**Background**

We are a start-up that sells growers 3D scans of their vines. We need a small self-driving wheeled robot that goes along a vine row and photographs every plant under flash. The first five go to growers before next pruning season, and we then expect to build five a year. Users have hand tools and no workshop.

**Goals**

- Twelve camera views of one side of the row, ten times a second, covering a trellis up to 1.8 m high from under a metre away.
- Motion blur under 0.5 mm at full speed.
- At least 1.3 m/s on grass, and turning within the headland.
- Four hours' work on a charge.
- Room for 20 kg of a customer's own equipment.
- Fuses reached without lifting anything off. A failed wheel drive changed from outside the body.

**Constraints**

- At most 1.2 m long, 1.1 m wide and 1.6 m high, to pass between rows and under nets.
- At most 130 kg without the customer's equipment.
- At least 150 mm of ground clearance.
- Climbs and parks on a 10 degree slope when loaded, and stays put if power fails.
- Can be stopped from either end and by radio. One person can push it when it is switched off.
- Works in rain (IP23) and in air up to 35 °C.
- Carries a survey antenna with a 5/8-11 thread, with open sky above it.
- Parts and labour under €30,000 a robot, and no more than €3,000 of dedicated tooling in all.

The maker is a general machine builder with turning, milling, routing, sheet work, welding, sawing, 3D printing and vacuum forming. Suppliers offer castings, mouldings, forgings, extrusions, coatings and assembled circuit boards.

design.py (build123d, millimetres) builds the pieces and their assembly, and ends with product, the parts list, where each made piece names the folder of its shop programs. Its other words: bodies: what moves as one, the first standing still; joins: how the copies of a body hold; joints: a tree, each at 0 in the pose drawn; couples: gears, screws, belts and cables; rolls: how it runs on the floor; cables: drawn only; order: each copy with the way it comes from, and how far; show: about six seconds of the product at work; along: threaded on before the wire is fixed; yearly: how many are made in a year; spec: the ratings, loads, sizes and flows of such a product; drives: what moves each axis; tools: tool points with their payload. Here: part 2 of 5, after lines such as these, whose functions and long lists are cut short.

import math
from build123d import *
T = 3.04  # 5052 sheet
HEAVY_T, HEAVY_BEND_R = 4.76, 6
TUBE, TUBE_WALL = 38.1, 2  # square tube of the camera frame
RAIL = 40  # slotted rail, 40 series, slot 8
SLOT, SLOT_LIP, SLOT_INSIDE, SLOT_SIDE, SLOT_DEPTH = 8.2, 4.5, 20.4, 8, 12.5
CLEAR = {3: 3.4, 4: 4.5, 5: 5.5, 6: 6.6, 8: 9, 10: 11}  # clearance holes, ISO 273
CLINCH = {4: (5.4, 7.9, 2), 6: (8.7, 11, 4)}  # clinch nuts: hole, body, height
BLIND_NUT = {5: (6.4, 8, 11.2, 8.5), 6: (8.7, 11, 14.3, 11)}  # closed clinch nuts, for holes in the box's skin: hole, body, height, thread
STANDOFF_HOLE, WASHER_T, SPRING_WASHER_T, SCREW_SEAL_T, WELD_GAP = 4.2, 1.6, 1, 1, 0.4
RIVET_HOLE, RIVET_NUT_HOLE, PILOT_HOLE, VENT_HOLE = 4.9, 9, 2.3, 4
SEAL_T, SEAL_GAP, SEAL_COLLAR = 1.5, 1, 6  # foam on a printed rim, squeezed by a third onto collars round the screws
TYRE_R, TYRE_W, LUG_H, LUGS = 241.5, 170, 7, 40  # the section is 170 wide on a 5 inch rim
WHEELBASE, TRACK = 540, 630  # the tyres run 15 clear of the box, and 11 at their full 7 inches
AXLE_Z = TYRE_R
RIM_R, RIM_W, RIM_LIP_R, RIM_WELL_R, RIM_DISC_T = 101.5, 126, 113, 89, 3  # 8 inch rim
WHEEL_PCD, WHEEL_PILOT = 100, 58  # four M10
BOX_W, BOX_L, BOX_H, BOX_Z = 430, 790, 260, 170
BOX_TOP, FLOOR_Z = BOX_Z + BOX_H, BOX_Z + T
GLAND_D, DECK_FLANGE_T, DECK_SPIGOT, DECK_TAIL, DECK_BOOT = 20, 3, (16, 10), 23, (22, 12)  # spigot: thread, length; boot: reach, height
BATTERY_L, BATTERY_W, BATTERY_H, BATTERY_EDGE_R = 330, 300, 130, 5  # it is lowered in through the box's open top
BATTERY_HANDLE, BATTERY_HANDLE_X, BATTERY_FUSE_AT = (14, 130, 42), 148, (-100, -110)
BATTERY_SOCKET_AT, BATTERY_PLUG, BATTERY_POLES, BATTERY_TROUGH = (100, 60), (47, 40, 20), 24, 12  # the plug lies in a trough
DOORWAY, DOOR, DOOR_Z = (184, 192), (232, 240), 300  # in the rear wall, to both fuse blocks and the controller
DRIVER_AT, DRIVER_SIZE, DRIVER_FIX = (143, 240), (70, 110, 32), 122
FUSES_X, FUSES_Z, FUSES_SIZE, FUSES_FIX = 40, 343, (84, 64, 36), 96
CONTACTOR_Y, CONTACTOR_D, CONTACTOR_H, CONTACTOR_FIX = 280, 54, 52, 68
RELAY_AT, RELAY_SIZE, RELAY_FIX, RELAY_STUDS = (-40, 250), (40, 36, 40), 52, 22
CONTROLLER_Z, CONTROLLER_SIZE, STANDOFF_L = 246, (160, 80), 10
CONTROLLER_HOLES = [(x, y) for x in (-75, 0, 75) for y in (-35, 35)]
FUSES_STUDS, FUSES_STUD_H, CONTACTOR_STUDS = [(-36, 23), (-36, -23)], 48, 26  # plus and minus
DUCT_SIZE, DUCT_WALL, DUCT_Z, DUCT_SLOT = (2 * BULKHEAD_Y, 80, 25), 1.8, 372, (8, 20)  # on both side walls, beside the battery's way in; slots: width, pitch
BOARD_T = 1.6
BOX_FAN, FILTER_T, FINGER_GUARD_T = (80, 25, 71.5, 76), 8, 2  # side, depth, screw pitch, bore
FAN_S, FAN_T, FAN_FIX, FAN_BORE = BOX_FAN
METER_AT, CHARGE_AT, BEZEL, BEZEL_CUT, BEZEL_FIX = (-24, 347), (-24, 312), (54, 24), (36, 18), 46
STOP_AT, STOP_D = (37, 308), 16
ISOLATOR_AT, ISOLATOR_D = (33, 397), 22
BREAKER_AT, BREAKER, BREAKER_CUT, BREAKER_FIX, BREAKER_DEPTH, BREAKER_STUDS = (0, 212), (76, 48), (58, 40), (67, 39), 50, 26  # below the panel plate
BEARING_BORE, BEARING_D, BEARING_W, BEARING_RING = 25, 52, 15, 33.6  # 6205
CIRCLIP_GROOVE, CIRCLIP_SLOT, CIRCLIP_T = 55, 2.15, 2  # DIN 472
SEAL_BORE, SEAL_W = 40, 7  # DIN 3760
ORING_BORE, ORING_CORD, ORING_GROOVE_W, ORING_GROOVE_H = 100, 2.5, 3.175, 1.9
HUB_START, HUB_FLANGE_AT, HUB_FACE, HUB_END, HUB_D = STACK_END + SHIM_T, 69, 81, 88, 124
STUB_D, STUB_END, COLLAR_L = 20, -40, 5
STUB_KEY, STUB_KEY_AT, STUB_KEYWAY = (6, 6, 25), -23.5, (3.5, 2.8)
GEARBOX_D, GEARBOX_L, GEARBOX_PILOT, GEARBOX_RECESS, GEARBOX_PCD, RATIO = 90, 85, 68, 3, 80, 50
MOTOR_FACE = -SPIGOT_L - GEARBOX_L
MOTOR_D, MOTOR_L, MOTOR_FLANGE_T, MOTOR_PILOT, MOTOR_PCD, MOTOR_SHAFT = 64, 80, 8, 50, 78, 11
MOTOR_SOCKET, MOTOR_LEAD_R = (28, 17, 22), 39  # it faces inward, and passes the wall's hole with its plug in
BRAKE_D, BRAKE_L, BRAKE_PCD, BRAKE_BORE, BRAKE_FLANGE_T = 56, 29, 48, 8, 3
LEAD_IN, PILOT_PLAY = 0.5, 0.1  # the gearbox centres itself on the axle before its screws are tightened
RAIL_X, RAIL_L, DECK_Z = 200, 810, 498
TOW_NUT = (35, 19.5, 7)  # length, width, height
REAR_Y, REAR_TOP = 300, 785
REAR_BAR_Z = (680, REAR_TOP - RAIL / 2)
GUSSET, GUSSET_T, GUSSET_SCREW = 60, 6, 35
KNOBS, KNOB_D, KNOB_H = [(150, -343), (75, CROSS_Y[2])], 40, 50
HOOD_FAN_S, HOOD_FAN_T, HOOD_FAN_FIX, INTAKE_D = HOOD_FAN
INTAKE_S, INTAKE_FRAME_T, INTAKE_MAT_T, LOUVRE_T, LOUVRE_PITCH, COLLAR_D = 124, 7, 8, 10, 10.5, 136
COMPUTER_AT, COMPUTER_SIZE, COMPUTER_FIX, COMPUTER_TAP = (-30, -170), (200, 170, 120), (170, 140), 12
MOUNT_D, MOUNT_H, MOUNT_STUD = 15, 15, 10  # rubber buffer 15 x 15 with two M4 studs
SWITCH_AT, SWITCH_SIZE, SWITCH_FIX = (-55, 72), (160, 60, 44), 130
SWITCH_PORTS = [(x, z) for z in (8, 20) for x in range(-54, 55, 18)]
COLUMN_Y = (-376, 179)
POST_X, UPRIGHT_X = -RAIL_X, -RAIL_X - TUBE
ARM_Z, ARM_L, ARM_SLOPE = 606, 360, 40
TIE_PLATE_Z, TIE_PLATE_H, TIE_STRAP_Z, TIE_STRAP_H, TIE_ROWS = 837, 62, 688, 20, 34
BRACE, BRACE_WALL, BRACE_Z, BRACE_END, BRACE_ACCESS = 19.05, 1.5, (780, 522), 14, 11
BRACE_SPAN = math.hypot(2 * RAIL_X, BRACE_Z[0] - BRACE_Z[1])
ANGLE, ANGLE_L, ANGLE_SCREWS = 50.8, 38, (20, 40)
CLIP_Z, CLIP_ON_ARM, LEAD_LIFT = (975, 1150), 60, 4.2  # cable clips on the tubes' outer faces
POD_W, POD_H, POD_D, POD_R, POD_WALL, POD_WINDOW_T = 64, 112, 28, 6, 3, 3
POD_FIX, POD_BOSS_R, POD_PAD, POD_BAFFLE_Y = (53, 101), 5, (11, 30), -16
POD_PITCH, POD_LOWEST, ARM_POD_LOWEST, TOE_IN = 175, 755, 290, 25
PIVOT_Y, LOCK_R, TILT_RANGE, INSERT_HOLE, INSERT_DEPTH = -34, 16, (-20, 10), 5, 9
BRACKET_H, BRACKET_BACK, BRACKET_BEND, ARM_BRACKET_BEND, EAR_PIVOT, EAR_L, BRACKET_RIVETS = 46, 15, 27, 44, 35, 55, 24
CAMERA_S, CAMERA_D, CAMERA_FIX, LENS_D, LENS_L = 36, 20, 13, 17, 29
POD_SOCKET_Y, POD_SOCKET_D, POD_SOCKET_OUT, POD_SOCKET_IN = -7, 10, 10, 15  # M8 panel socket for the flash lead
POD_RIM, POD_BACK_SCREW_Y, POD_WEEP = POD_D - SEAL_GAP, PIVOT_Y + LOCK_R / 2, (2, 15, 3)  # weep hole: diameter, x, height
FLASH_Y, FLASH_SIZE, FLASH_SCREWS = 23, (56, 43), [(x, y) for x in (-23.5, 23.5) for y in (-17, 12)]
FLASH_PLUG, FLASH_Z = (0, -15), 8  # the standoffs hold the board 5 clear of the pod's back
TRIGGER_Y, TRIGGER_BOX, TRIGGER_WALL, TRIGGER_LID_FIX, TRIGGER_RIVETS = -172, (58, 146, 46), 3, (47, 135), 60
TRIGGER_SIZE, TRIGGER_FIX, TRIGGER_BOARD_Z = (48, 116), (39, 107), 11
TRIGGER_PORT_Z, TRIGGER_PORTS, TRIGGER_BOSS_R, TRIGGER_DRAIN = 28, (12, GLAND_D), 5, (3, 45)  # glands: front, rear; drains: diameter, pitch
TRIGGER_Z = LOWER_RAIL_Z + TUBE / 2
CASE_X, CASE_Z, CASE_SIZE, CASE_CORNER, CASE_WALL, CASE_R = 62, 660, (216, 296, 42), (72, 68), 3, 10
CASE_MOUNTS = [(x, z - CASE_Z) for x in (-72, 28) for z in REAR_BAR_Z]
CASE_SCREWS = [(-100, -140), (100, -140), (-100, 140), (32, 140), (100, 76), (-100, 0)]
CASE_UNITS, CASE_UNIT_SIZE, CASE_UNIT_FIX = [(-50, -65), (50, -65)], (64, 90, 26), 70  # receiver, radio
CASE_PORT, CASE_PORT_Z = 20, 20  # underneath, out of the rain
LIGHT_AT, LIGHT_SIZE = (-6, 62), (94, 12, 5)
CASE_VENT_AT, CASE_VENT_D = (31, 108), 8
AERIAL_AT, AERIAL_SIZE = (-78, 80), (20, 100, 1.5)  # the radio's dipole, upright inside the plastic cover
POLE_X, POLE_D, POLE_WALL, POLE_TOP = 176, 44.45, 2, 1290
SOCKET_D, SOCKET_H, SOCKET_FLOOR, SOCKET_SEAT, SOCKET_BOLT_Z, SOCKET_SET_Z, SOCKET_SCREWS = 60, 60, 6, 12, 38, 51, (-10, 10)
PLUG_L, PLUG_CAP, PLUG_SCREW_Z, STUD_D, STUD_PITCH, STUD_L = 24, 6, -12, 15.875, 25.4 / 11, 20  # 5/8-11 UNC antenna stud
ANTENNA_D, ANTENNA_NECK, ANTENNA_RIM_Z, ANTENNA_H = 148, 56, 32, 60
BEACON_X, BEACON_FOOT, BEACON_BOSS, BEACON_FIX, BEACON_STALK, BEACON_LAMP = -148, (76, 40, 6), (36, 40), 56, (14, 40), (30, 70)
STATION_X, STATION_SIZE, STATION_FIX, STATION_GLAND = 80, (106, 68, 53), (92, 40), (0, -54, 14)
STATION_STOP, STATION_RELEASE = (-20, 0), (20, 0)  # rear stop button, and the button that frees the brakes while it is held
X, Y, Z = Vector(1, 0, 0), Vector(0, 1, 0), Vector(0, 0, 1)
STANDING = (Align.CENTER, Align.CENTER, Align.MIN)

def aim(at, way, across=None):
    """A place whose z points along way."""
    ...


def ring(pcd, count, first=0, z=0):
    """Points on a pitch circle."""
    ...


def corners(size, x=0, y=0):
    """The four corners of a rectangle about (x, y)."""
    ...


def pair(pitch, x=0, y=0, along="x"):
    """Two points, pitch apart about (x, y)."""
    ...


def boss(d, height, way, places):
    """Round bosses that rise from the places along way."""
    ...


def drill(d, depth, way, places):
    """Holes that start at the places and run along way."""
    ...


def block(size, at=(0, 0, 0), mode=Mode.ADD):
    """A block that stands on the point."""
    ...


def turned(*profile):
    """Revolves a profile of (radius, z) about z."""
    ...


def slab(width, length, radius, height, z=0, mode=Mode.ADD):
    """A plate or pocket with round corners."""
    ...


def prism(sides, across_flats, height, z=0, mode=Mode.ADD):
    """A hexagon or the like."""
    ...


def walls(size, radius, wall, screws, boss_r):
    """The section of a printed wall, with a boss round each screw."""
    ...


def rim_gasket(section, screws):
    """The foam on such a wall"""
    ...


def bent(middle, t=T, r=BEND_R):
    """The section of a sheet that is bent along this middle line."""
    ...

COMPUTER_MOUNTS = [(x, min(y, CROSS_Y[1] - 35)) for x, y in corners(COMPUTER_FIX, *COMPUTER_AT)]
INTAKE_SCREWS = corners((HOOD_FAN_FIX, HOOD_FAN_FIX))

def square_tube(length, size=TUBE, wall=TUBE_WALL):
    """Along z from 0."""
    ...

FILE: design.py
def tie(height, holes):
    """Joins an upright to its post."""
    with BuildPart() as plate:
        slab(2 * TUBE, height, 2, T)
        drill(CLEAR[6], T, Z, holes)
    return plate.part


def make_tie_plate():
    return tie(TIE_PLATE_H, corners((TUBE, TIE_ROWS)))


def make_tie_strap():
    return tie(TIE_STRAP_H, pair(TUBE))


def make_brace():
    with BuildPart() as brace:
        add(square_tube(BRACE_SPAN + 2 * BRACE_END, BRACE, BRACE_WALL))
        for side, z in ((1, BRACE_END), (-1, BRACE_END + BRACE_SPAN)):  # each screw's head passes one wall and bears on the other
            drill(CLEAR[6], BRACE, -side * Y, [(0, side * BRACE / 2, z)])
            drill(BRACE_ACCESS, BRACE_WALL, -side * Y, [(0, side * BRACE / 2, z)])
    return brace.part


def make_brace_angle():
    with BuildPart() as angle:
        with BuildSketch(Plane.YZ):
            Polygon((0, 0), (ANGLE, 0), (ANGLE, HEAVY_T), (HEAVY_T, HEAVY_T), (HEAVY_T, ANGLE), (0, ANGLE), align=None)
        extrude(amount=ANGLE_L / 2, both=True)
        drill(CLEAR[6], HEAVY_T, Z, [(0, y, 0) for y in ANGLE_SCREWS])
        drill(CLEAR[6], HEAVY_T, Y, [(0, 0, BRACE_Z[1] - DECK_Z)])
    return angle.part


# ================================================================ camera pods
def bracket(bend_at):
    """Lies on a tube's face (y = 0); its ear is toed in and has a pivot between two arc slots, so that it serves both columns."""
    toe, t, (lowest, highest) = math.radians(TOE_IN), HEAVY_T, TILT_RANGE
    ear, normal = Vector(math.cos(toe), math.sin(toe)), Vector(-math.sin(toe), math.cos(toe))
    corner, tip = (bend_at - t / 2 * math.tan(toe / 2), t / 2), X * bend_at + ear * EAR_L + normal * (t / 2)
    with BuildPart() as plate:
        with BuildSketch():
            add(bent([(-BRACKET_BACK, t / 2), corner, (tip.X, tip.Y)], t, HEAVY_BEND_R))
        extrude(amount=BRACKET_H / 2, both=True)
        fillet(plate.edges().filter_by(lambda e: abs(e.length - t) < 0.01), 4)
        drill(RIVET_HOLE, t, Y, [(0, 0, s * BRACKET_RIVETS / 2) for s in (-1, 1)])
        with BuildSketch(Plane(X * bend_at + ear * EAR_PIVOT, x_dir=ear, z_dir=normal)):
            Circle(CLEAR[4] / 2)
            for start, end in ((90 + lowest, 90 + highest), (270 - highest, 270 - lowest)):
                SlotArc(Edge.make_circle(LOCK_R, start_angle=start, end_angle=end), CLEAR[4])
        extrude(amount=t, dir=normal, mode=Mode.SUBTRACT)
    return plate.part


def make_pod_bracket():
    return bracket(BRACKET_BEND)


def make_arm_bracket():
    return bracket(ARM_BRACKET_BEND)


CAMERA_SCREWS = [(s * CAMERA_FIX, PIVOT_Y + s * CAMERA_FIX) for s in (-1, 1)]
POD_BACK_SCREWS = pair(POD_W - POD_PAD[0], 0, POD_BACK_SCREW_Y)
FLASH_STANDOFFS = [(x, FLASH_Y + y) for x, y in FLASH_SCREWS]


def make_pod_back():
    """Carries the camera and the flash board."""
    with BuildPart() as back:
        slab(POD_W, POD_H, POD_R, T)
        drill(LENS_D + 0.5, T, Z, [(0, PIVOT_Y)])
        drill(POD_SOCKET_D + 0.2, T, Z, [(0, POD_SOCKET_Y)])
        drill(CLEAR[3], T, Z, CAMERA_SCREWS + POD_BACK_SCREWS)
        drill(STANDOFF_HOLE, T, Z, FLASH_STANDOFFS)
        drill(3, T, Z, corners(POD_FIX))  # M3
    return back.part


def pod_section():
    with BuildSketch() as section:
        add(walls((POD_W, POD_H), POD_R, POD_WALL, corners(POD_FIX), POD_BOSS_R))
        with Locations((0, POD_BAFFLE_Y)):
            Rectangle(POD_W, 2)  # keeps the flash out of the lens
    return section.sketch


def make_pod_body():
    """Two screws and a bed of sealant hold it to the back, so that the camera keeps its aim when the window is off."""
    weep, weep_x, weep_z = POD_WEEP
    with BuildPart() as body:
        with BuildSketch():
            add(pod_section())
            with Locations(*POD_BACK_SCREWS):
                Rectangle(*POD_PAD)  # pads for the inserts
        extrude(amount=POD_RIM)
        boss(SEAL_COLLAR, POD_D, Z, corners(POD_FIX))
        drill(CLEAR[3], POD_D, Z, corners(POD_FIX))
        drill(PILOT_HOLE, 9, Z, POD_BACK_SCREWS)
        drill(weep, POD_H / 2 + POD_BAFFLE_Y + 2, Y, [(weep_x, -POD_H / 2, weep_z)])  # drains and airs both chambers downward
        for side in (-1, 1):
            drill(INSERT_HOLE, INSERT_DEPTH, -side * X, [(side * POD_W / 2, y, POD_D / 2) for y in (PIVOT_Y, PIVOT_Y + LOCK_R)])
    return body.part


def make_pod_gasket():
    return rim_gasket(pod_section(), corners(POD_FIX))


def make_pod_window():
    with BuildPart() as window:
        slab(POD_W, POD_H, POD_R, POD_WINDOW_T)
        drill(CLEAR[3], POD_WINDOW_T, Z, corners(POD_FIX))
    return window.part


def board(size, holes):
    """A bare circuit board"""
    with BuildPart() as laminate:
        slab(*size, 2, BOARD_T)
        drill(3.2, BOARD_T, Z, holes)
    return laminate.part


def make_flash_board():
    return board(FLASH_SIZE, FLASH_SCREWS)


def make_trigger_board():
    return board(TRIGGER_SIZE, corners(TRIGGER_FIX))


def make_controller_board():
    return board(CONTROLLER_SIZE, CONTROLLER_HOLES)


def trigger_section():
    return walls(TRIGGER_BOX[:2], 6, TRIGGER_WALL, corners(TRIGGER_LID_FIX), TRIGGER_BOSS_R)


def make_trigger_box():
    width, length, high = TRIGGER_BOX
    with BuildPart() as box:
        slab(width, length, 6, HEAVY_T)
        extrude(trigger_section(), amount=high - SEAL_GAP)
        boss(SEAL_COLLAR, high, Z, corners(TRIGGER_LID_FIX))
        boss(7, TRIGGER_BOARD_Z, Z, corners(TRIGGER_FIX))
        drill(PILOT_HOLE, 12, -Z, [(x, y, high) for x, y in corners(TRIGGER_LID_FIX)])
        drill(PILOT_HOLE, 9, -Z, [(x, y, TRIGGER_BOARD_Z) for x, y in corners(TRIGGER_FIX)])
        drill(RIVET_HOLE, HEAVY_T, Z, pair(TRIGGER_RIVETS, along="y"))
        drill(TRIGGER_DRAIN[0], HEAVY_T, Z, pair(TRIGGER_DRAIN[1]))  # on both sides of the rail
        for end, d in zip((-1, 1), TRIGGER_PORTS):
            drill(d + 0.3, TRIGGER_WALL, -end * Y, [(0, end * length / 2, TRIGGER_PORT_Z)])
    return box.part


def make_trigger_gasket():
    return rim_gasket(trigger_section(), corners(TRIGGER_LID_FIX))


def make_trigger_lid():
    with BuildPart() as lid:
        slab(*TRIGGER_BOX[:2], 6, TRIGGER_WALL)
        chamfer(lid.edges().group_by(Axis.Z)[-1], 1)
        drill(CLEAR[3], TRIGGER_WALL, Z, corners(TRIGGER_LID_FIX))
    return lid.part


# ================================================================ on the rear frame
def case_outline(inset=0):
    """A rectangle with its top right corner cut off."""
    x, y = CASE_SIZE[0] / 2, CASE_SIZE[1] / 2
    with BuildSketch() as outline:
        Polygon((-x, -y), (x, -y), (x, y - CASE_CORNER[1]), (x - CASE_CORNER[0], y), (-x, y), align=None)
        fillet(outline.vertices(), CASE_R)
        if inset:
            offset(amount=-inset)
    return outline.sketch


CASE_UNIT_SCREWS = [p for at in CASE_UNITS for p in pair(CASE_UNIT_FIX, *at, "y")]


def make_case():
    """Holds the satellite receiver and the radio; its back lies on z = 0."""
    depth = CASE_SIZE[2]
    with BuildPart() as case:
        extrude(case_outline(), amount=depth)
        extrude(Pos(0, 0, CASE_WALL) * case_outline(CASE_WALL), amount=depth, mode=Mode.SUBTRACT)
        boss(12, depth, Z, CASE_SCREWS)
        drill(PILOT_HOLE, 12, -Z, [(x, y, depth) for x, y in CASE_SCREWS])
        drill(CLEAR[6], CASE_WALL, Z, CASE_MOUNTS)
        drill(CLEAR[4], CASE_WALL, Z, CASE_UNIT_SCREWS)
        drill(CASE_PORT, CASE_WALL, Y, [(x, -CASE_SIZE[1] / 2, CASE_PORT_Z) for x, _ in CASE_UNITS])
    return case.part


def make_case_cover():
    with BuildPart() as plate:
        extrude(case_outline(), amount=CASE_WALL)
        drill(CLEAR[3], CASE_WALL, Z, CASE_SCREWS)
        drill(6, CASE_WALL, Z, [LIGHT_AT])  # the light's lead
        drill(CASE_VENT_D, CASE_WALL, Z, [CASE_VENT_AT])
    return plate.part


SOCKET_BORE = POLE_D + 0.25
SOCKET_OUTSIDE = [(SOCKET_D / 2 - 1, 0), (SOCKET_D / 2, 1), (SOCKET_D / 2, SOCKET_H - 1), (SOCKET_D / 2 - 1, SOCKET_H)]
SOCKET_INSIDE = [(SOCKET_BORE / 2 + 1, SOCKET_H), (SOCKET_BORE / 2, SOCKET_H - 1), (SOCKET_BORE / 2, SOCKET_SEAT), (POLE_D / 2 - POLE_WALL - 0.225, SOCKET_SEAT), (POLE_D / 2 - POLE_WALL - 0.225, SOCKET_FLOOR)]


def make_pole_socket():
    with BuildPart() as socket:
        turned((0, 0), *SOCKET_OUTSIDE, *SOCKET_INSIDE, (0, SOCKET_FLOOR))
        drill(CLEAR[6], SOCKET_FLOOR, Z, [(x, 0) for x in SOCKET_SCREWS])
        drill(CLEAR[6], SOCKET_D, Y, [(0, -SOCKET_D / 2, SOCKET_BOLT_Z)])
        drill(6, SOCKET_D / 2, X, [(-SOCKET_D / 2, 0, SOCKET_SET_Z)])  # M6 set screw, takes up the pole's play
    return socket.part


POLE_L = POLE_TOP - REAR_TOP - SOCKET_SEAT


def make_pole():
    with BuildPart() as pole:
        Cylinder(POLE_D / 2, POLE_L, align=STANDING)
        drill(POLE_D - 2 * POLE_WALL, POLE_L, Z, [(0, 0)])
        drill(CLEAR[6], POLE_D, Y, [(0, -POLE_D / 2, SOCKET_BOLT_Z - SOCKET_SEAT)])
        drill(CLEAR[5], 2 * POLE_WALL, -Y, [(0, POLE_D / 2, POLE_L + PLUG_SCREW_Z)])
    return pole.part


PLUG_R, STUD_RELIEF, PLUG_TAP = POLE_D / 2 - POLE_WALL - 0.15, (12.5, 4), 14
PLUG_SPIGOT = [(PLUG_R - 1, -PLUG_L), (PLUG_R, 1 - PLUG_L), (PLUG_R, 0), (POLE_D / 2, 0)]
PLUG_HEAD = [(POLE_D / 2, PLUG_CAP - LEAD_IN), (POLE_D / 2 - LEAD_IN, PLUG_CAP)]
PLUG_STUD = [(STUD_RELIEF[0] / 2, PLUG_CAP), (STUD_RELIEF[0] / 2, PLUG_CAP + STUD_RELIEF[1]), (STUD_D / 2, PLUG_CAP + STUD_RELIEF[1]), (STUD_D / 2, PLUG_CAP + STUD_L - 1.5), (STUD_D / 2 - 1.5, PLUG_CAP + STUD_L)]


def make_pole_plug():
    """Closes the pole and carries the antenna's stud"""
    with BuildPart() as plug:
        turned((0, -PLUG_L), *PLUG_SPIGOT, *PLUG_HEAD, *PLUG_STUD, (0, PLUG_CAP + STUD_L))
        drill(5, PLUG_TAP, -Y, [(0, PLUG_R, PLUG_SCREW_Z)])  # M5
    return plug.part


def make_beacon_foot():
    with BuildPart() as foot:
        slab(*BEACON_FOOT[:2], 8, BEACON_FOOT[2])
        boss(*BEACON_BOSS, Z, [(0, 0)])
        chamfer(foot.edges().group_by(Axis.Z)[-1], 3)
        drill(CLEAR[6], BEACON_FOOT[2], Z, pair(BEACON_FIX))
        drill(10.5, BEACON_BOSS[1] - 8, Z, [(0, 0)])
        drill(CLEAR[5], BEACON_BOSS[1], Z, [(0, 0)])
    return foot.part


# ================================================================ bought: wheels and drives
WHEEL_MIDDLE = (TRACK - BOX_W) / 2
SIDE_WALL = [(RIM_LIP_R + 1, 63), (160, TYRE_W / 2), (195, 81)]  # radius, half width
SIDE_LINER = [(RIM_LIP_R + 1, 53), (160, 78), (193, 74)]
SHOULDER = [(215, 70), (227, 52), (TYRE_R - LUG_H, 17)]
SHOULDER_LINER = [(210, 64), (220, 49), (TYRE_R - LUG_H - 8, 17)]
LUG_TOP = [(202, TYRE_W / 2), (221, 74), (233, 55), (TYRE_R - 1.4, 17)]
LUG_ROOT = [(196, 76), (212, 65), (222, 49), (TYRE_R - LUG_H - 5, 17)]
LUG_ROWS = [(2.5, 38, 0.8), (43, TYRE_W / 2 + 2, -0.45)]  # from, to, slant
LUG_L = 25


def across(half):
    """From one side of the tyre over its crown to the other."""
    return [(r, -w) for r, w in half] + half[::-1]


def lug(side, start, end, slant):
    """One block of the zigzag tread."""
    shift = slant * (end - start) / 2
    with BuildPart() as rubber:
        with BuildSketch(Plane.XZ):
            Polygon(*across(LUG_TOP), *across(LUG_ROOT)[::-1], align=None)
        extrude(amount=2 * LUG_L, both=True)
        with BuildSketch(Plane.YZ):
            Polygon(*[(-shift - LUG_L / 2, side * start), (LUG_L / 2 - shift, side * start), (shift + LUG_L / 2, side * end), (shift - LUG_L / 2, side * end)][::side], align=None)
        extrude(amount=TYRE_R + 1, dir=X, mode=Mode.INTERSECT)
    return rubber.part


def make_tyre():
    lugs = [(side, lug(side, *row)) for side in (-1, 1) for row in LUG_ROWS]
    with BuildPart() as tyre:
        with BuildSketch(Plane.XZ):
            with BuildLine():
                for wall, shoulder in ((SIDE_WALL, SHOULDER), (SIDE_LINER, SHOULDER_LINER)):
                    Polyline(*across(wall[-1:] + shoulder))
                    for side in (-1, 1):
                        ThreePointArc(*[(r, side * w) for r, w in wall])
                for side in (-1, 1):  # the beads
                    Polyline(*[(r, side * w) for r, w in (SIDE_WALL[0], (RIM_R, SIDE_WALL[0][1]), (RIM_R, SIDE_LINER[0][1]), SIDE_LINER[0])])
            make_face()
        revolve(axis=Axis.Z)
        add([shape.rotate(Axis.Z, 360 * (k + side / 4) / LUGS) for k in range(LUGS) for side, shape in lugs], clean=False)  # the halves are staggered
    return tyre.part


def make_rim():
    half, disc, wall = RIM_W / 2, HUB_FACE - WHEEL_MIDDLE, 2.5
    lip = [(RIM_R, half), (RIM_LIP_R, half), (RIM_LIP_R, half + 3), (RIM_LIP_R - 3, half + 6), (RIM_R + 1.5, half + 4), (RIM_R - wall, half - 1)]
    with BuildPart() as rim:
        turned(*[(r, -w) for r, w in lip[::-1]], (RIM_R, -43), (RIM_WELL_R, -33), (RIM_WELL_R, 24), (RIM_R, 34), *lip, (RIM_R - wall, 35), (RIM_WELL_R - wall, 25), (RIM_WELL_R - wall, 20),
               (68, disc + RIM_DISC_T), (WHEEL_PILOT / 2, disc + RIM_DISC_T), (WHEEL_PILOT / 2, disc), (69.5, disc), (RIM_WELL_R - wall, 15), (RIM_WELL_R - wall, -34), (RIM_R - wall, -44))
        drill(CLEAR[10], RIM_DISC_T, Z, ring(WHEEL_PCD, 4, 45, disc))
        boss(8, 28, (-0.5, 0, 0.87), [(94, 0, 29)])  # valve
    return rim.part


def make_bearing_ring(inner):
    with BuildPart() as race:
        Cylinder((BEARING_RING if inner else BEARING_D) / 2, BEARING_W, align=STANDING)
        drill(BEARING_BORE if inner else BEARING_RING + 0.2, BEARING_W, Z, [(0, 0)])
    return race.part


def make_circlip():
    outer, lug, gap = CIRCLIP_GROOVE / 2, 6.7, 7.6
    with BuildPart() as clip:
        with BuildSketch():
            Circle(outer)
            with Locations((0, -0.9)):
                Circle(outer - 3.8, mode=Mode.SUBTRACT)
            with Locations((0, -outer)):
                Rectangle(gap + 11, 2 * lug)
            Circle(outer, mode=Mode.INTERSECT)
            Rectangle(gap, 2 * outer, align=(Align.CENTER, Align.MAX), mode=Mode.SUBTRACT)
            with Locations(*pair(gap + 5, 0, -23.2)):
                Circle(1.25, mode=Mode.SUBTRACT)
        extrude(amount=CIRCLIP_T)
    return clip.part


def make_shaft_seal():
    """The air side lies on z = 0."""
    r, outer = SEAL_BORE / 2, BEARING_D / 2
    with BuildPart() as seal:
        turned((outer - 0.4, 0), (outer, 0.7), (outer, 6.3), (outer - 0.4, SEAL_W), (outer - 1.6, SEAL_W), (outer - 1.6, 2), (r + 2.1, 2), (r + 2.5, 5.6), (r + 1.6, 6.6), (r, 5), (r + 1.4, 2), (r, 0.7), (r, 0.3), (r + 1.5, 0))
    return seal.part


def make_o_ring():
    with BuildPart() as o_ring:
        Torus((ORING_BORE + ORING_CORD) / 2, ORING_CORD / 2)
    return o_ring.part


def make_key(width, high, length):
    with BuildPart() as key:
        with BuildSketch():
            SlotOverall(length, width)
        extrude(amount=high)
        chamfer(key.edges().filter_by(Plane.XY), 0.3)
    return key.part


def make_gearbox_case():
    """The output face lies on z = 0."""
    with BuildPart() as case:
        turned((20.1, 2.8), (GEARBOX_PILOT / 2 - 0.5, 2.8), (GEARBOX_PILOT / 2 - 0.015, 2.3), (GEARBOX_PILOT / 2 - 0.015, 0), (GEARBOX_D / 2, 0), (GEARBOX_D / 2, -GEARBOX_L), (MOTOR_PILOT / 2, -GEARBOX_L),
               (MOTOR_PILOT / 2, 3 - GEARBOX_L), (13.1, 3 - GEARBOX_L), (13.1, -68), (35, -68), (35, -35), (20.1, -35))
        drill(6, 16, -Z, ring(GEARBOX_PCD, 4, 45))
        drill(5, 12, Z, ring(MOTOR_PCD, 4, 45, -GEARBOX_L))
    return case.part


def make_gearbox_output():
    """The planet carrier with its hollow shaft; the teeth are left out"""
    keyway = STUB_D / 2 + STUB_KEYWAY[1]
    with BuildPart() as carrier:
        turned((STUB_D / 2 + LEAD_IN, 2.8), (20, 2.8), (20, -35.1), (33, -35.1), (33, -52), (0, -52), (0, -32), (STUB_D / 2, -32), (STUB_D / 2, 2.3))
        block((keyway, STUB_KEY[0], 40), (keyway / 2, 0, -32), Mode.SUBTRACT)
    return carrier.part


def make_gearbox_input():
    """The sun gear with its coupling."""
    with BuildPart() as sun:
        turned((0, -52.2), (7, -52.2), (7, -58), (16, -58), (16, -67.9), (13, -67.9), (13, 3.5 - GEARBOX_L), (MOTOR_SHAFT / 2, 3.5 - GEARBOX_L), (MOTOR_SHAFT / 2, -61), (0, -61))
        block((7.3, 4, 24), (3.65, 0, -GEARBOX_L), Mode.SUBTRACT)
    return sun.part


def make_motor_stator():
    """The flange's face lies on z = 0."""
    with BuildPart() as stator:
        turned((5.6, 2.5), (MOTOR_PILOT / 2 - 0.5, 2.5), (MOTOR_PILOT / 2 - 0.015, 2), (MOTOR_PILOT / 2 - 0.015, 0), (GEARBOX_D / 2, 0), (GEARBOX_D / 2, -MOTOR_FLANGE_T), (MOTOR_D / 2, -MOTOR_FLANGE_T),
               (MOTOR_D / 2, -MOTOR_L), (4.1, -MOTOR_L), (4.1, -68), (17.5, -68), (17.5, -14), (5.6, -14))
        block(MOTOR_SOCKET, (0, GEARBOX_D / 2 - MOTOR_SOCKET[1] / 2, -MOTOR_FLANGE_T - MOTOR_SOCKET[2]))  # socket for phases and Hall sensors
        drill(CLEAR[5], MOTOR_FLANGE_T, -Z, ring(MOTOR_PCD, 4, 45))
        drill(3, 9, Z, ring(BRAKE_PCD, 3, 30, -MOTOR_L))
    return stator.part


def make_motor_rotor():
    """Sold with its two keys fitted."""
    front, rear, disc = (MOTOR_SHAFT - 0.02) / 2, (BRAKE_BORE - 0.02) / 2, -MOTOR_L - BRAKE_FLANGE_T
    with BuildPart() as rotor:
        turned((0, 23), (front - 0.5, 23), (front, 22.5), (front, -14.1), (17, -14.1), (17, -67.9), (rear, -67.9), (rear, disc - 11.5), (rear - 0.5, disc - 12), (0, disc - 12))
        block((7, 3.98, 16), (3.5, 0, 5))
        block((4.8, 1.98, 8), (2.4, 0, disc - 9.5))
    return rotor.part


def make_brake_flange():
    """The brake's hardened counter face, between its disc and the motor."""
    with BuildPart() as flange:
        turned((10, 0), (BRAKE_D / 2, 0), (BRAKE_D / 2, BRAKE_FLANGE_T), (10, BRAKE_FLANGE_T))
        drill(3.2, BRAKE_FLANGE_T, Z, ring(BRAKE_PCD, 3, -30))
    return flange.part


def make_brake_body():
    """Coil body and armature plate; the face that bolts to the flange lies on z = 0."""
    with BuildPart() as body:
        turned((7.5, 5.05), (BRAKE_D / 2 - 0.5, 5.05), (BRAKE_D / 2 - 0.5, 8.15), (BRAKE_D / 2, 8.15), (BRAKE_D / 2, BRAKE_L - 0.6), (BRAKE_D / 2 - 0.6, BRAKE_L), (7.5, BRAKE_L))
        boss(5.5, 6, Z, ring(BRAKE_PCD, 3, -30))
        drill(3.2, BRAKE_L, Z, ring(BRAKE_PCD, 3, -30))
    return body.part


def make_brake_disc():
    with BuildPart() as disc:
        turned((BRAKE_BORE / 2, 0), (20.25, 0), (20.25, 5), (7, 5), (7, 10), (BRAKE_BORE / 2, 10))
        block((5, 2, 10), (2.5, 0, 0), Mode.SUBTRACT)
    return disc.part


# ================================================================ bought: electrics; each stands on z = 0
def make_battery():
    with BuildPart() as battery:
        slab(BATTERY_L, BATTERY_W, 10, BATTERY_H)
        fillet(battery.edges().group_by(Axis.Z)[0], BATTERY_EDGE_R)
        block((BATTERY_PLUG[0] + 6, BATTERY_W, BATTERY_TROUGH), (BATTERY_SOCKET_AT[0], 0, BATTERY_H - BATTERY_TROUGH), Mode.SUBTRACT)
        block(BATTERY_PLUG, (*BATTERY_SOCKET_AT, BATTERY_H - BATTERY_TROUGH))  # socket
        block((24, 44, 8), (*BATTERY_FUSE_AT, BATTERY_H))  # its own fuse
        bar, span, high = BATTERY_HANDLE
        for x, y in pair(2 * BATTERY_HANDLE_X):
            block(BATTERY_HANDLE, (x, y, BATTERY_H))
            block((bar, span - 2 * bar, high - bar), (x, y, BATTERY_H), Mode.SUBTRACT)
    return battery.part


def make_battery_plug():
    with BuildPart() as plug:
        block(BATTERY_PLUG)
        for y in (-8, 0, 8):
            block((BATTERY_PLUG[0], 3, 1.5), (0, y, BATTERY_PLUG[2] - 1.5), Mode.SUBTRACT)  # grip
    return plug.part


def eared(size, pitch, along, ear_t, hole):
    """A unit on a base plate with a screw ear at each end."""
    with BuildPart() as unit:
        slab(size[0], size[1], 3, size[2])
        slab(*((pitch + 14, size[1] * 0.6) if along == "x" else (size[0] * 0.6, pitch + 14)), 3, ear_t)
        drill(hole, ear_t, Z, pair(pitch, along=along))
    return unit.part


def make_motor_driver():
    with BuildPart() as driver:
        add(eared(DRIVER_SIZE, DRIVER_FIX, "y", 3, CLEAR[4]))
        for x in range(-25, 26, 10):
            block((5, 50, 12), (x, 0, DRIVER_SIZE[2] - 12), Mode.SUBTRACT)  # fins, between the two terminal strips
    return driver.part

def make_fuse_block():
    with BuildPart() as fuses:
        add(eared(FUSES_SIZE, FUSES_FIX, "x", 3, CLEAR[4]))
        for x in range(-24, 37, 12):
            block((6, 20, 4), (x, 0, FUSES_SIZE[2]))  # blade fuses
        boss(10, FUSES_STUD_H, Z, FUSES_STUDS)
    return fuses.part


def make_contactor():
    with BuildPart() as contactor:
        slab(CONTACTOR_FIX + 14, 20, 6, 3)
        boss(CONTACTOR_D, CONTACTOR_H, Z, [(0, 0)])
        boss(12, CONTACTOR_H + 10, Z, pair(CONTACTOR_STUDS))
        drill(CLEAR[4], 3, Z, pair(CONTACTOR_FIX))
    return contactor.part


def make_power_relay():
    with BuildPart() as relay:
        add(eared(RELAY_SIZE, RELAY_FIX, "y", 3, CLEAR[4]))
        boss(10, RELAY_SIZE[2] + 8, Z, pair(RELAY_STUDS))
    return relay.part


def tapped_unit(size, holes, depth=9):
    """A cased unit with M4 holes in its base."""
    with BuildPart() as unit:
        slab(size[0], size[1], 3, size[2])
        chamfer(unit.edges().group_by(Axis.Z)[-1], 1)
        drill(4, depth, Z, holes)
    return unit.part


COMPUTER_HOLES = [(x - COMPUTER_AT[0], y - COMPUTER_AT[1]) for x, y in COMPUTER_MOUNTS]


def make_computer():
    width, length, high = COMPUTER_SIZE
    with BuildPart() as computer:
        add(tapped_unit(COMPUTER_SIZE, COMPUTER_HOLES, COMPUTER_TAP))
        for x in range(-84, 85, 12):
            block((7, length, 20), (x, 0, high - 20), Mode.SUBTRACT)  # fins
        for z in (20, 45):
            block((110, 2, 16), (0, -length / 2, z))  # storage drawers
    return computer.part


def make_network_switch():
    with BuildPart() as switch:
        add(tapped_unit(SWITCH_SIZE, pair(SWITCH_FIX)))
        for x, z in SWITCH_PORTS:
            block((12, 4, 9), (x, SWITCH_SIZE[1] / 2, z - 4.5), Mode.SUBTRACT)
    return switch.part


def make_rubber_mount():
    with BuildPart() as mount:
        Cylinder(MOUNT_D / 2, MOUNT_H, align=STANDING)
        boss(4, MOUNT_H + 2 * MOUNT_STUD, Z, [(0, 0, -MOUNT_STUD)])
    return mount.part


FAN_HUB, FAN_BLADE = {80: 35, 120: 52}, {80: (20, 20), 120: (31, 32)}  # blade: span, chord


def make_fan_frame(side, depth, pitch, bore):
    """The air leaves past the struts, at z = 0."""
    with BuildPart() as frame:
        for z in (0, depth - 4):
            slab(side, side, 3.5, 4, z)
        boss(side - 0.4, depth, Z, [(0, 0)])
        drill(bore, depth, Z, [(0, 0)])
        boss(FAN_HUB[side], 3, Z, [(0, 0)])
        block((bore + 1, 4, 3))
        block((4, bore + 1, 3))
        drill(4.3, depth, Z, corners((pitch, pitch)))
    return frame.part


def make_fan_rotor(side, depth):
    hub, (span, chord) = FAN_HUB[side], FAN_BLADE[side]
    with BuildPart() as rotor:
        boss(hub, depth - 4, Z, [(0, 0, 3.4)])
        with Locations(*[Rot(0, 0, 360 * k / 7) * Location(((hub + span - 3) / 2, 0, (depth + 3) / 2), (45, 0, 0)) for k in range(7)]):
            Box(span, chord, 1.2)
    return rotor.part


def make_fan_filter():
    with BuildPart() as guard:
        slab(FAN_S + 4, FAN_S + 4, 5, FILTER_T)
        with Locations(*[Location((0, y, FILTER_T / 2), (40, 0, 0)) for y in range(-27, 28, 9)]):
            Box(58, 4.5, 2 * FILTER_T, mode=Mode.SUBTRACT)  # louvres that fall outward and shed rain; the filter mat is left undrawn
        drill(CLEAR[4], FILTER_T, Z, corners((FAN_FIX, FAN_FIX)))
    return guard.part


def make_finger_guard(side, pitch):
    with BuildPart() as guard:
        with BuildSketch():
            for r in range(side // 2, 4, -8):
                Circle(r)
                Circle(r - 1.6, mode=Mode.SUBTRACT)
            for angle in (-45, 45):
                Rectangle(pitch * math.sqrt(2), 2, rotation=angle)
            with Locations(*corners((pitch, pitch))):
                Circle(4.2)
        extrude(amount=FINGER_GUARD_T)
        drill(CLEAR[4], FINGER_GUARD_T, Z, corners((pitch, pitch)))
    return guard.part


def make_intake_frame():
    """Lies on the hood at z = 0; its ribs bear the mat."""
    with BuildPart() as frame:
        slab(INTAKE_S, INTAKE_S, 4, INTAKE_FRAME_T)
        drill(INTAKE_D, INTAKE_FRAME_T, Z, [(0, 0)])
        for x, y in pair(INTAKE_D / 3):
            block((2, INTAKE_D, 3), (x, y, INTAKE_FRAME_T - 3))
            block((INTAKE_D, 2, 3), (y, x, INTAKE_FRAME_T - 3))
        drill(4, INTAKE_FRAME_T, Z, INTAKE_SCREWS)
    return frame.part


def make_intake_mat():
    with BuildPart() as mat:
        slab(INTAKE_S, INTAKE_S, 4, INTAKE_MAT_T, INTAKE_FRAME_T)
    return mat.part


def make_intake_louvre():
    """Its slats fall outward and shed rain. It pulls off by hand; the beads that snap over the frame are left undrawn"""
    top, gap = INTAKE_FRAME_T + INTAKE_MAT_T, LOUVRE_PITCH - 1.5
    with BuildPart() as louvre:
        slab(INTAKE_S + 4, INTAKE_S + 4, 6, top + LOUVRE_T - 2, 2)
        slab(INTAKE_S, INTAKE_S, 4, top, mode=Mode.SUBTRACT)
        with BuildSketch(Plane.YZ):
            with Locations((0, top + LOUVRE_T / 2)):
                with GridLocations(LOUVRE_PITCH, 0, 11, 1):
                    Polygon((-gap, LOUVRE_T / 2), (0, -LOUVRE_T / 2), (gap, -LOUVRE_T / 2), (0, LOUVRE_T / 2), align=None)
        extrude(amount=INTAKE_S / 2 - 2, both=True, mode=Mode.SUBTRACT)
    return louvre.part


def make_cable_duct():
    """Its back lies on z = 0, and its leads run along x; its clip-on cover is one piece with it here"""
    (length, width, depth), (slot, pitch) = DUCT_SIZE, DUCT_SLOT
    with BuildPart() as duct:
        block(DUCT_SIZE)
        block((length, width - 2 * DUCT_WALL, depth - 2 * DUCT_WALL), (0, 0, DUCT_WALL), Mode.SUBTRACT)
        with Locations((0, 0, depth / 2)):
            with GridLocations(pitch, 0, length // pitch, 1):
                Box(slot, width, depth / 2, mode=Mode.SUBTRACT)
    return duct.part


def make_panel_part(thread, head_d, head_h, depth, tether=None):
    """A round button, socket or fuse holder, put in from the front of a panel at z = 0; a cap hangs on a looped strap."""
    with BuildPart() as part:
        Cylinder(head_d / 2, head_h, align=STANDING)
        fillet(part.edges().group_by(Axis.Z)[-1], head_h / 4)
        drill(head_d * 0.6, 1, -Z, [(0, 0, head_h)])
        boss(thread, 14, -Z, [(0, 0)])
        boss(thread - 2, depth, -Z, [(0, 0)])
        if tether is not None:
            with BuildSketch(Plane.XZ.rotated((0, 0, tether))):
                with Locations((head_d / 2, head_h * 0.4)):
                    SlotOverall(24, head_h * 0.7)
                    SlotOverall(21, head_h * 0.7 - 3, mode=Mode.SUBTRACT)
                Rectangle(head_d - 1, 2 * head_h, mode=Mode.SUBTRACT)
            extrude(amount=2.5, both=True)
    return part.part


def make_stop_button():
    with BuildPart() as button:
        boss(30, 14, Z, [(0, 0, 13)])
        fillet(button.edges().group_by(Axis.Z)[-1], 6)
        boss(20, 5, Z, [(0, 0)])
        boss(STOP_D, 27, Z, [(0, 0, -14)])
        boss(STOP_D - 2, 28, -Z, [(0, 0)])
    return button.part


def make_panel_nut(thread):
    with BuildPart() as nut:
        prism(6, thread + 4, 4)
        drill(thread, 4, Z, [(0, 0)])
    return nut.part


def make_isolator():
    """Put in from behind; z = 0 is the wall's inner face."""
    with BuildPart() as switch:
        boss(44, 36, -Z, [(0, 0)])
        boss(ISOLATOR_D, 13, Z, [(0, 0)])
        boss(12, 42, -Z, pair(24))
    return switch.part


def make_isolator_knob():
    with BuildPart() as knob:
        Cylinder(21, 12, align=STANDING)
        fillet(knob.edges().group_by(Axis.Z)[-1], 2)
        slab(8, 38, 3, 8, 12)
        drill(ISOLATOR_D, 9, Z, [(0, 0)])
    return knob.part


def make_deck_socket():
    """Its flange seals on the lid at z = 0."""
    with BuildPart() as socket:
        prism(6, 24, DECK_FLANGE_T)
        boss(*DECK_SPIGOT, Z, [(0, 0, DECK_FLANGE_T)])
        boss(GLAND_D, 12, -Z, [(0, 0)])
        boss(GLAND_D - 3, DECK_TAIL, -Z, [(0, 0)])
    return socket.part


def make_deck_plug():
    """Angled, with its boot along -y; its coupling ring is one piece with it here"""
    reach, height = DECK_BOOT
    with BuildPart() as plug:
        boss(23, 20, Z, [(0, 0, DECK_FLANGE_T)])
        fillet(plug.edges().group_by(Axis.Z)[-1], 4)
        boss(12, reach, -Y, [(0, 0, height)])
        drill(*DECK_SPIGOT, Z, [(0, 0, DECK_FLANGE_T)])
    return plug.part


def make_pod_socket():
    """Its flange seals on the pod's back at z = 0."""
    with BuildPart() as socket:
        boss(13, 3, Z, [(0, 0)])
        boss(8, POD_SOCKET_OUT, Z, [(0, 0)])
        boss(POD_SOCKET_D, 12, -Z, [(0, 0)])
        boss(7, POD_SOCKET_IN, -Z, [(0, 0)])
    return socket.part


def make_pod_socket_nut():
    with BuildPart() as nut:
        prism(6, 12, 2.5)
        drill(POD_SOCKET_D, 2.5, Z, [(0, 0)])
    return nut.part


def make_aerial():
    with BuildPart() as aerial:
        slab(*AERIAL_SIZE[:2], 2, AERIAL_SIZE[2])
    return aerial.part


def make_bezel_part():
    """The battery meter or the charging socket."""
    with BuildPart() as part:
        slab(*BEZEL, 2, 3)
        slab(BEZEL_CUT[0] - 0.6, BEZEL_CUT[1] - 0.6, 2, -26)
        slab(BEZEL_CUT[0] - 4, BEZEL_CUT[1] - 4, 1, 2, 2, Mode.SUBTRACT)
        drill(CLEAR[3], 3, Z, pair(BEZEL_FIX))
    return part.part


def make_circuit_breaker():
    """Put in from the front of the wall at z = 0; its reset lever is one piece with it here."""
    with BuildPart() as breaker:
        slab(*BREAKER, 3, 3)
        slab(48, 32, 4, 14)
        slab(*[v - 0.6 for v in BREAKER_CUT], 2, -BREAKER_DEPTH)
        boss(8, BREAKER_DEPTH + 14, -Z, pair(BREAKER_STUDS))
        drill(CLEAR[3], 3, Z, corners(BREAKER_FIX))
    return breaker.part


def make_gland(d):
    cap, high, bore = {12: (15, 20, 6.5), 20: (24, 27, 14)}[d]
    with BuildPart() as gland:
        prism(6, cap, 6)
        turned((0, -10), (d / 2, -10), (d / 2, 8), (cap / 2, 8), (cap / 2, high - 6), (cap / 2 - 3, high), (0, high))
        drill(bore, high + 10, Z, [(0, 0, -10)])  # its rubber insert, which seals and grips each lead, is left undrawn
    return gland.part


def make_grommet(hole, wall=T):
    """The panel reaches from z = 0 down."""
    bore, flange = hole / 2 - 2.5, hole / 2 + 2.5
    with BuildPart() as grommet:
        turned((bore, 2), (flange - 1, 2), (flange, 1), (flange, 0), (hole / 2, 0), (hole / 2, -wall), (hole / 2 + 0.8, -wall), (hole / 2 - 0.5, -wall - 2.5), (bore, -wall - 2.5))
    return grommet.part


def make_case_vent():
    """A push-in breather; the cover reaches from z = 0 down, and the membrane is left undrawn"""
    r = CASE_VENT_D / 2
    with BuildPart() as vent:
        turned((0, 3), (r, 3), (r + 2, 1.5), (r + 2, 0), (r, 0), (r, -CASE_WALL), (r + 0.6, -CASE_WALL), (r - 0.5, -CASE_WALL - 2.5), (r - 2, -CASE_WALL - 2.5), (r - 2, 1.5), (0, 1.5))
    return vent.part


CAMERA_PLUG = (0, -CAMERA_S / 2 - 6, -CAMERA_D / 2)


def make_camera():
    """Its front lies on z = 0, with an M12 x 0.5 lens."""
    with BuildPart() as camera:
        slab(CAMERA_S, CAMERA_S, 3, -CAMERA_D)
        turned((0, 0), (LENS_D / 2, 0), (LENS_D / 2, 10), (6, 10), (6, 19), (LENS_D / 2, 21), (LENS_D / 2, LENS_L - 1), (5, LENS_L), (0, LENS_L))
        boss(10, 6, Y, [CAMERA_PLUG])  # M8 socket
        drill(3, 7, -Z, [(x, y - PIVOT_Y) for x, y in CAMERA_SCREWS])
    return camera.part


ANTENNA_SOCKET = (-40, 0, 6)


def make_antenna_base():
    with BuildPart() as base:
        turned((0, 0), (ANTENNA_NECK / 2 - 3, 0), (ANTENNA_NECK / 2, 12), (ANTENNA_D / 2 - 22, ANTENNA_RIM_Z - 7), (ANTENNA_D / 2 - 2, ANTENNA_RIM_Z - 3), (ANTENNA_D / 2 - 1, ANTENNA_RIM_Z), (0, ANTENNA_RIM_Z))
        boss(12, 20, Z, [ANTENNA_SOCKET])  # TNC
        drill(STUD_D, STUD_L + 3, Z, [(0, 0)])
    return base.part


def make_antenna_dome():
    with BuildPart() as dome:
        with BuildSketch(Plane.XZ):
            with BuildLine():
                Polyline((0, ANTENNA_H), (0, ANTENNA_RIM_Z), (ANTENNA_D / 2, ANTENNA_RIM_Z))
                Spline((ANTENNA_D / 2, ANTENNA_RIM_Z), (ANTENNA_D / 2 - 10, ANTENNA_RIM_Z + 13), (ANTENNA_D / 4, ANTENNA_H - 5), (0, ANTENNA_H), tangents=((-0.2, 1), (-1, 0)))
            make_face()
        revolve(axis=Axis.Z)
    return dome.part


def make_beacon_stalk():
    with BuildPart() as stalk:
        boss(*BEACON_STALK, Z, [(0, 0)])
        boss(BEACON_LAMP[0], 16, Z, [(0, 0, BEACON_STALK[1])])
        drill(5, 14, Z, [(0, 0)])
    return stalk.part


def make_beacon_lens():
    with BuildPart() as lens:
        boss(BEACON_LAMP[0], BEACON_LAMP[1] - 16, Z, [(0, 0, BEACON_STALK[1] + 16)])
        fillet(lens.edges().group_by(Axis.Z)[-1], 6)
    return lens.part


def make_status_light():
    with BuildPart() as light:
        slab(*LIGHT_SIZE[:2], 4, LIGHT_SIZE[2])
        fillet(light.edges().group_by(Axis.Z)[-1], 2)
    return light.part


STATION_BEZEL = STATION_SIZE[2] + 11


def make_stop_station():
    with BuildPart() as box:
        slab(*STATION_SIZE[:2], 5, STATION_SIZE[2])
        fillet(box.edges().group_by(Axis.Z)[-1], 2)
        boss(29.5, STATION_BEZEL, Z, [STATION_STOP, STATION_RELEASE])
        drill(22, 5, -Z, [(*STATION_RELEASE, STATION_BEZEL)])
        boss(22, 21, Y, [STATION_GLAND])
        drill(9, STATION_SIZE[2], Z, [(x, y, 3) for x, y in corners(STATION_FIX)])
        drill(CLEAR[4], 3, Z, corners(STATION_FIX))
    return box.part


def make_stop_head():
    with BuildPart() as head:
        boss(40, 19, Z, [(*STATION_STOP, STATION_BEZEL + 9)])
        fillet(head.edges().group_by(Axis.Z)[-1], 9)
        boss(18, 9, Z, [(*STATION_STOP, STATION_BEZEL)])
    return head.part


def make_release_button():
    """Flush in its bezel, so that only a finger holds it in."""
    with BuildPart() as button:
        boss(21.6, 5, -Z, [(*STATION_RELEASE, STATION_BEZEL)])
        fillet(button.edges().group_by(Axis.Z)[-1], 1)
    return button.part


# ================================================================ bought: fittings and fasteners
def make_gusset():
    """A die-cast corner bracket for 40 series rail; its legs run along +y and +z."""
    with BuildPart() as gusset:
        with BuildSketch(Plane.YZ):
            Polygon((0, 0), (GUSSET, 0), (GUSSET, GUSSET_T), (GUSSET_T, GUSSET), (0, GUSSET), align=None)
        extrude(amount=RAIL / 2 - 0.5, both=True)
        block((RAIL - 8, GUSSET, GUSSET), (0, GUSSET / 2 + GUSSET_T, GUSSET_T), Mode.SUBTRACT)
        drill(CLEAR[6], GUSSET_T, Z, [(0, GUSSET_SCREW, 0)])
        drill(CLEAR[6], GUSSET_T, Y, [(0, 0, GUSSET_SCREW)])
    return gusset.part


def make_knob():
    with BuildPart() as knob:
        boss(KNOB_D, 20, Z, [(0, 0, KNOB_H - 20)])
        fillet(knob.edges(), 3)
        drill(8, 20, Z, ring(KNOB_D + 4, 8, 0, KNOB_H - 20))  # finger flutes
        boss(14, KNOB_H - 20, Z, [(0, 0)])
        boss(6, 16, -Z, [(0, 0)])
    return knob.part


def shank(d, length):
    turned((0, 0), (0, -length), (0.4 * d, -length), (d / 2, 0.1 * d - length), (d / 2, 0))


def make_button_screw(d, length):
    """ISO 7380."""
    head, high, key = {3: (5.7, 1.65, 2), 4: (7.6, 2.2, 2.5), 5: (9.5, 2.75, 3), 6: (10.5, 3.3, 4), 8: (14, 4.4, 5)}[d]
    with BuildPart() as screw:
        turned((0, 0), (head / 2, 0), (head / 2, 0.15 * high), (0.42 * head, 0.6 * high), (0.62 * key, high), (0, high))
        shank(d, length)
        prism(6, key, high, 0.35 * high, Mode.SUBTRACT)
    return screw.part


def make_cap_screw(d, length):
    """ISO 4762."""
    head, key = {3: (5.5, 2.5), 4: (7, 3), 5: (8.5, 4), 6: (10, 5)}[d]
    with BuildPart() as screw:
        turned((0, 0), (head / 2, 0), (head / 2, 0.9 * d), (head / 2 - 0.1 * d, d), (0, d))
        shank(d, length)
        prism(6, key, d, 0.45 * d, Mode.SUBTRACT)
    return screw.part


def make_hex_bolt(d, length):
    """ISO 4017."""
    flats, high = {6: (10, 4), 10: (16, 6.4)}[d]
    with BuildPart() as bolt:
        prism(6, flats, high)
        shank(d, length)
    return bolt.part


def make_thumb_screw():
    """DIN 653 M6 x 16; its knurl is left undrawn"""
    with BuildPart() as screw:
        turned((0, 0), (11.5, 0), (12, 0.5), (12, 4.5), (11.5, 5), (0, 5))
        shank(6, 16)
    return screw.part


def make_tow_eye():
    """DIN 580 M8."""
    with BuildPart() as eye:
        turned((0, 0), (10, 0), (10, 3), (7, 6), (0, 6))
        with Locations(aim((0, 0, 18), Y)):
            Torus(14, 4)
        shank(8, 13)
    return eye.part


def make_tapping_screw(length):
    with BuildPart() as screw:
        turned((0, -length), (0.3, -length), (1.45, 2.3 - length), (1.45, 0), (2.75, 0), (2.75, 1.4), (1.8, 2.4), (0, 2.4))
        block((3, 0.7, 2), (0, 0, 1), Mode.SUBTRACT)
        block((0.7, 3, 2), (0, 0, 1), Mode.SUBTRACT)
    return screw.part


def make_lock_nut(d):
    """ISO 7040."""
    flats, hexagon, high = {4: (7, 3.2, 5), 6: (10, 5.2, 7), 16: (24, 14.8, 19.6)}[d]
    with BuildPart() as nut:
        prism(6, flats, hexagon)
        turned((0, hexagon), (0.47 * flats, hexagon), (0.4 * flats, high), (0, high))
        drill(d, high, Z, [(0, 0)])
    return nut.part


def make_bush(bore, outside, z0, z1):
    """A washer, standoff or heat-set insert."""
    with BuildPart() as bush:
        turned((bore / 2, z0), (outside / 2, z0), (outside / 2, z1), (bore / 2, z1))
    return bush.part


def make_clinch_nut(d):
    hole, body, high = CLINCH[d]
    with BuildPart() as nut:
        turned((d / 2, -0.9), (hole / 2, -0.9), (hole / 2, 0), (body / 2, 0), (body / 2, high), (d / 2, high))
    return nut.part


def make_blind_nut(d):
    hole, body, high, thread = BLIND_NUT[d]
    with BuildPart() as nut:
        turned((d / 2, -0.9), (hole / 2, -0.9), (hole / 2, 0), (body / 2, 0), (body / 2, high), (0, high), (0, thread), (d / 2, thread))
    return nut.part


def make_blind_standoff():
    """Pressed in flush from behind the sheet, at z = 0."""
    with BuildPart() as standoff:
        boss(STANDOFF_HOLE, FLASH_Z, Z, [(0, 0)])
        drill(3, 4, -Z, [(0, 0, FLASH_Z)])
    return standoff.part


def make_set_screw():
    """ISO 4026 M6 x 8."""
    with BuildPart() as screw:
        shank(6, 8)
        prism(6, 3, -3.1, mode=Mode.SUBTRACT)
    return screw.part


def make_cable_clip():
    """Its leads run along y."""
    with BuildPart() as clip:
        slab(TUBE - 1, 16, 1, 8.6)
        block((33, 16, 6), (0, 0, LEAD_LIFT - 3), Mode.SUBTRACT)
    return clip.part


def make_hammer_nut(d):
    """Its shoulders bear under the lips at z = 0, and the slot runs along x."""
    with BuildPart() as nut:
        turned((0, -5), (7, -5), (9.5, -2.5), (9.5, 0), (3.8, 0), (3.8, 2.2), (0, 2.2))
        block((7.8, 20, 8), (0, 0, -5), Mode.INTERSECT)
        drill(d, 7.2, Z, [(0, 0, -5)])
    return nut.part


def make_tow_nut():
    """Fills the slot and slides in from the rail's end; it lies as a hammer nut does."""
    (length, width, high), taper = TOW_NUT, SLOT_DEPTH - SLOT_SIDE - 1
    half = [(width / 2 - taper, -high), (width / 2, taper - high), (width / 2, 0)]
    with BuildPart() as nut:
        with BuildSketch(Plane.YZ):
            Polygon(*half, *[(-y, z) for y, z in half[::-1]], align=None)
        extrude(amount=length / 2, both=True)
        drill(8, high, -Z, [(0, 0)])
    return nut.part


def make_ball_nut():
    """A sprung ball presses on the slot's floor and keeps it in its place when the screw is out; it lies as a hammer nut does."""
    floor = SLOT_LIP - SLOT_DEPTH
    with BuildPart() as nut:
        with BuildSketch(Plane.YZ):
            Polygon((-4, -6.7), (4, -6.7), (6.75, -3.5), (6.75, 0), (3.9, 0), (3.9, 1.2), (-3.9, 1.2), (-3.9, 0), (-6.75, 0), (-6.75, -3.5), align=None)
        extrude(amount=11, both=True)
        with Locations((7, 0, floor + 1.75)):
            Sphere(1.75)
        drill(6, 7.9, Z, [(0, 0, -6.7)])
    return nut.part


def make_blind_rivet():
    """As set, through a sheet and a tube's wall."""
    back = -HEAVY_T - TUBE_WALL
    with BuildPart() as rivet:
        turned((0, 2), (2.5, 1.9), (5.05, 0.7), (5.05, 0), (2.4, 0), (2.4, back), (3.2, back), (3.5, back - 1.9), (2.6, back - 4.8), (0, back - 4.8))
        drill(2.95, 1.4, -Z, [(0, 0, 2)])
    return rivet.part


def make_rivet_nut():
    """As set, flush in a tube's wall."""
    r = RIVET_NUT_HOLE / 2
    with BuildPart() as nut:
        turned((3.2, 0), (r, 0), (r, -TUBE_WALL), (r + 1.3, -TUBE_WALL), (r + 1.3, -3), (r, -3.8), (r, -11), (3, -11), (3, -4), (3.2, -4))
    return nut.part


# ================================================================ where the pieces stand
SIDES = ENDS = (-1, 1)
WHEELS = {"front left": (-1, -1), "front right": (1, -1), "rear left": (-1, 1), "rear right": (1, 1)}
DRIVES = [aim((side * BOX_W / 2, end * WHEELBASE / 2, AXLE_Z), side * X, side * Y) for side, end in WHEELS.values()]
FLIP, HALF_TURN = Rot(180, 0, 0), Rot(0, 0, 180)
BRAKE_FACE = MOTOR_FACE - MOTOR_L - BRAKE_FLANGE_T
FRONT, REAR = Pos(0, -BOX_L / 2, BOX_Z), Pos(0, BOX_L / 2, BOX_Z) * HALF_TURN
CASE = aim((CASE_X, REAR_Y - RAIL / 2, CASE_Z), -Y, X)
TRIGGER = Pos(POST_X, TRIGGER_Y, TRIGGER_Z)
DOOR_FACE, LID_FACE = aim((0, BOX_L / 2, DOOR_Z), Y, -X), Pos(0, 0, BOX_TOP)
STATION = aim((STATION_X, REAR_Y + RAIL / 2, REAR_BAR_Z[1] - STATION_FIX[1] / 2), Y, -X)
ANTENNA = Pos(POLE_X, REAR_Y, POLE_TOP + PLUG_CAP)
BEACON = Pos(BEACON_X, REAR_Y, REAR_TOP + BEACON_BOSS[1])
ARM_WAY = Vector(-math.cos(math.radians(ARM_SLOPE)), 0, -math.sin(math.radians(ARM_SLOPE)))
ARM_ROOTS = [Vector(UPRIGHT_X - TUBE / 2, y, ARM_Z) for y in COLUMN_Y]
BRACE_WAY = Vector(2 * RAIL_X, 0, BRACE_Z[1] - BRACE_Z[0]).normalized()


def at(frames, points, z=0, flip=False):
    """Each of the points (x, y) at height z, in each of the frames."""
    return [frame * Pos(p[0], p[1], z) * (FLIP if flip else Pos()) for frame in frames for p in points]


def up(points, z):
    return at([Pos()], points, z)


def down(points, z):
    return at([Pos()], points, z, flip=True)


def on_drives(z=0, points=((0, 0),), flip=False):
    return at(DRIVES, points, z, flip)


def on_front(point, out=0):
    return aim((point[0], -BOX_L / 2 - out, point[1]), -Y, X)


def station(face, elevation, toward, bend_at, tilt):
    """The bracket, the pod and the ear's outward normal at a point on a tube's face."""
    a, toe, nod = (math.radians(v) for v in (elevation, TOE_IN, tilt))
    out, upward = Vector(-math.cos(a), 0, math.sin(a)), Vector(math.sin(a), 0, math.cos(a))
    ear, normal = out * math.cos(toe) + toward * math.sin(toe), toward * math.cos(toe) - out * math.sin(toe)
    look, top = ear * math.cos(nod) + upward * math.sin(nod), upward * math.cos(nod) - ear * math.sin(nod)
    origin = face + out * bend_at + ear * EAR_PIVOT - normal * (POD_W / 2) - look * (T + POD_D / 2) - top * PIVOT_Y
    pod = aim(origin, look, top.cross(look))
    inserts = [aim(origin + normal * (POD_W / 2) + look * (T + POD_D / 2) + top * y, normal) for y in (PIVOT_Y, PIVOT_Y + LOCK_R)]
    rivets = [aim(face + toward * HEAVY_T + upward * (s * BRACKET_RIVETS / 2), toward) for s in (-1, 1)]
    return {"bracket": aim(face, out.cross(toward), out), "pod": pod, "inserts": inserts, "rivets": rivets, "normal": normal, "toward": toward, "on arm": elevation > 0,
            "beside": face - toward * (TUBE / 2) + out * (TUBE / 2 + LEAD_LIFT), "upward": upward, "tilt": tilt, "tilt axis": ear.cross(upward)}
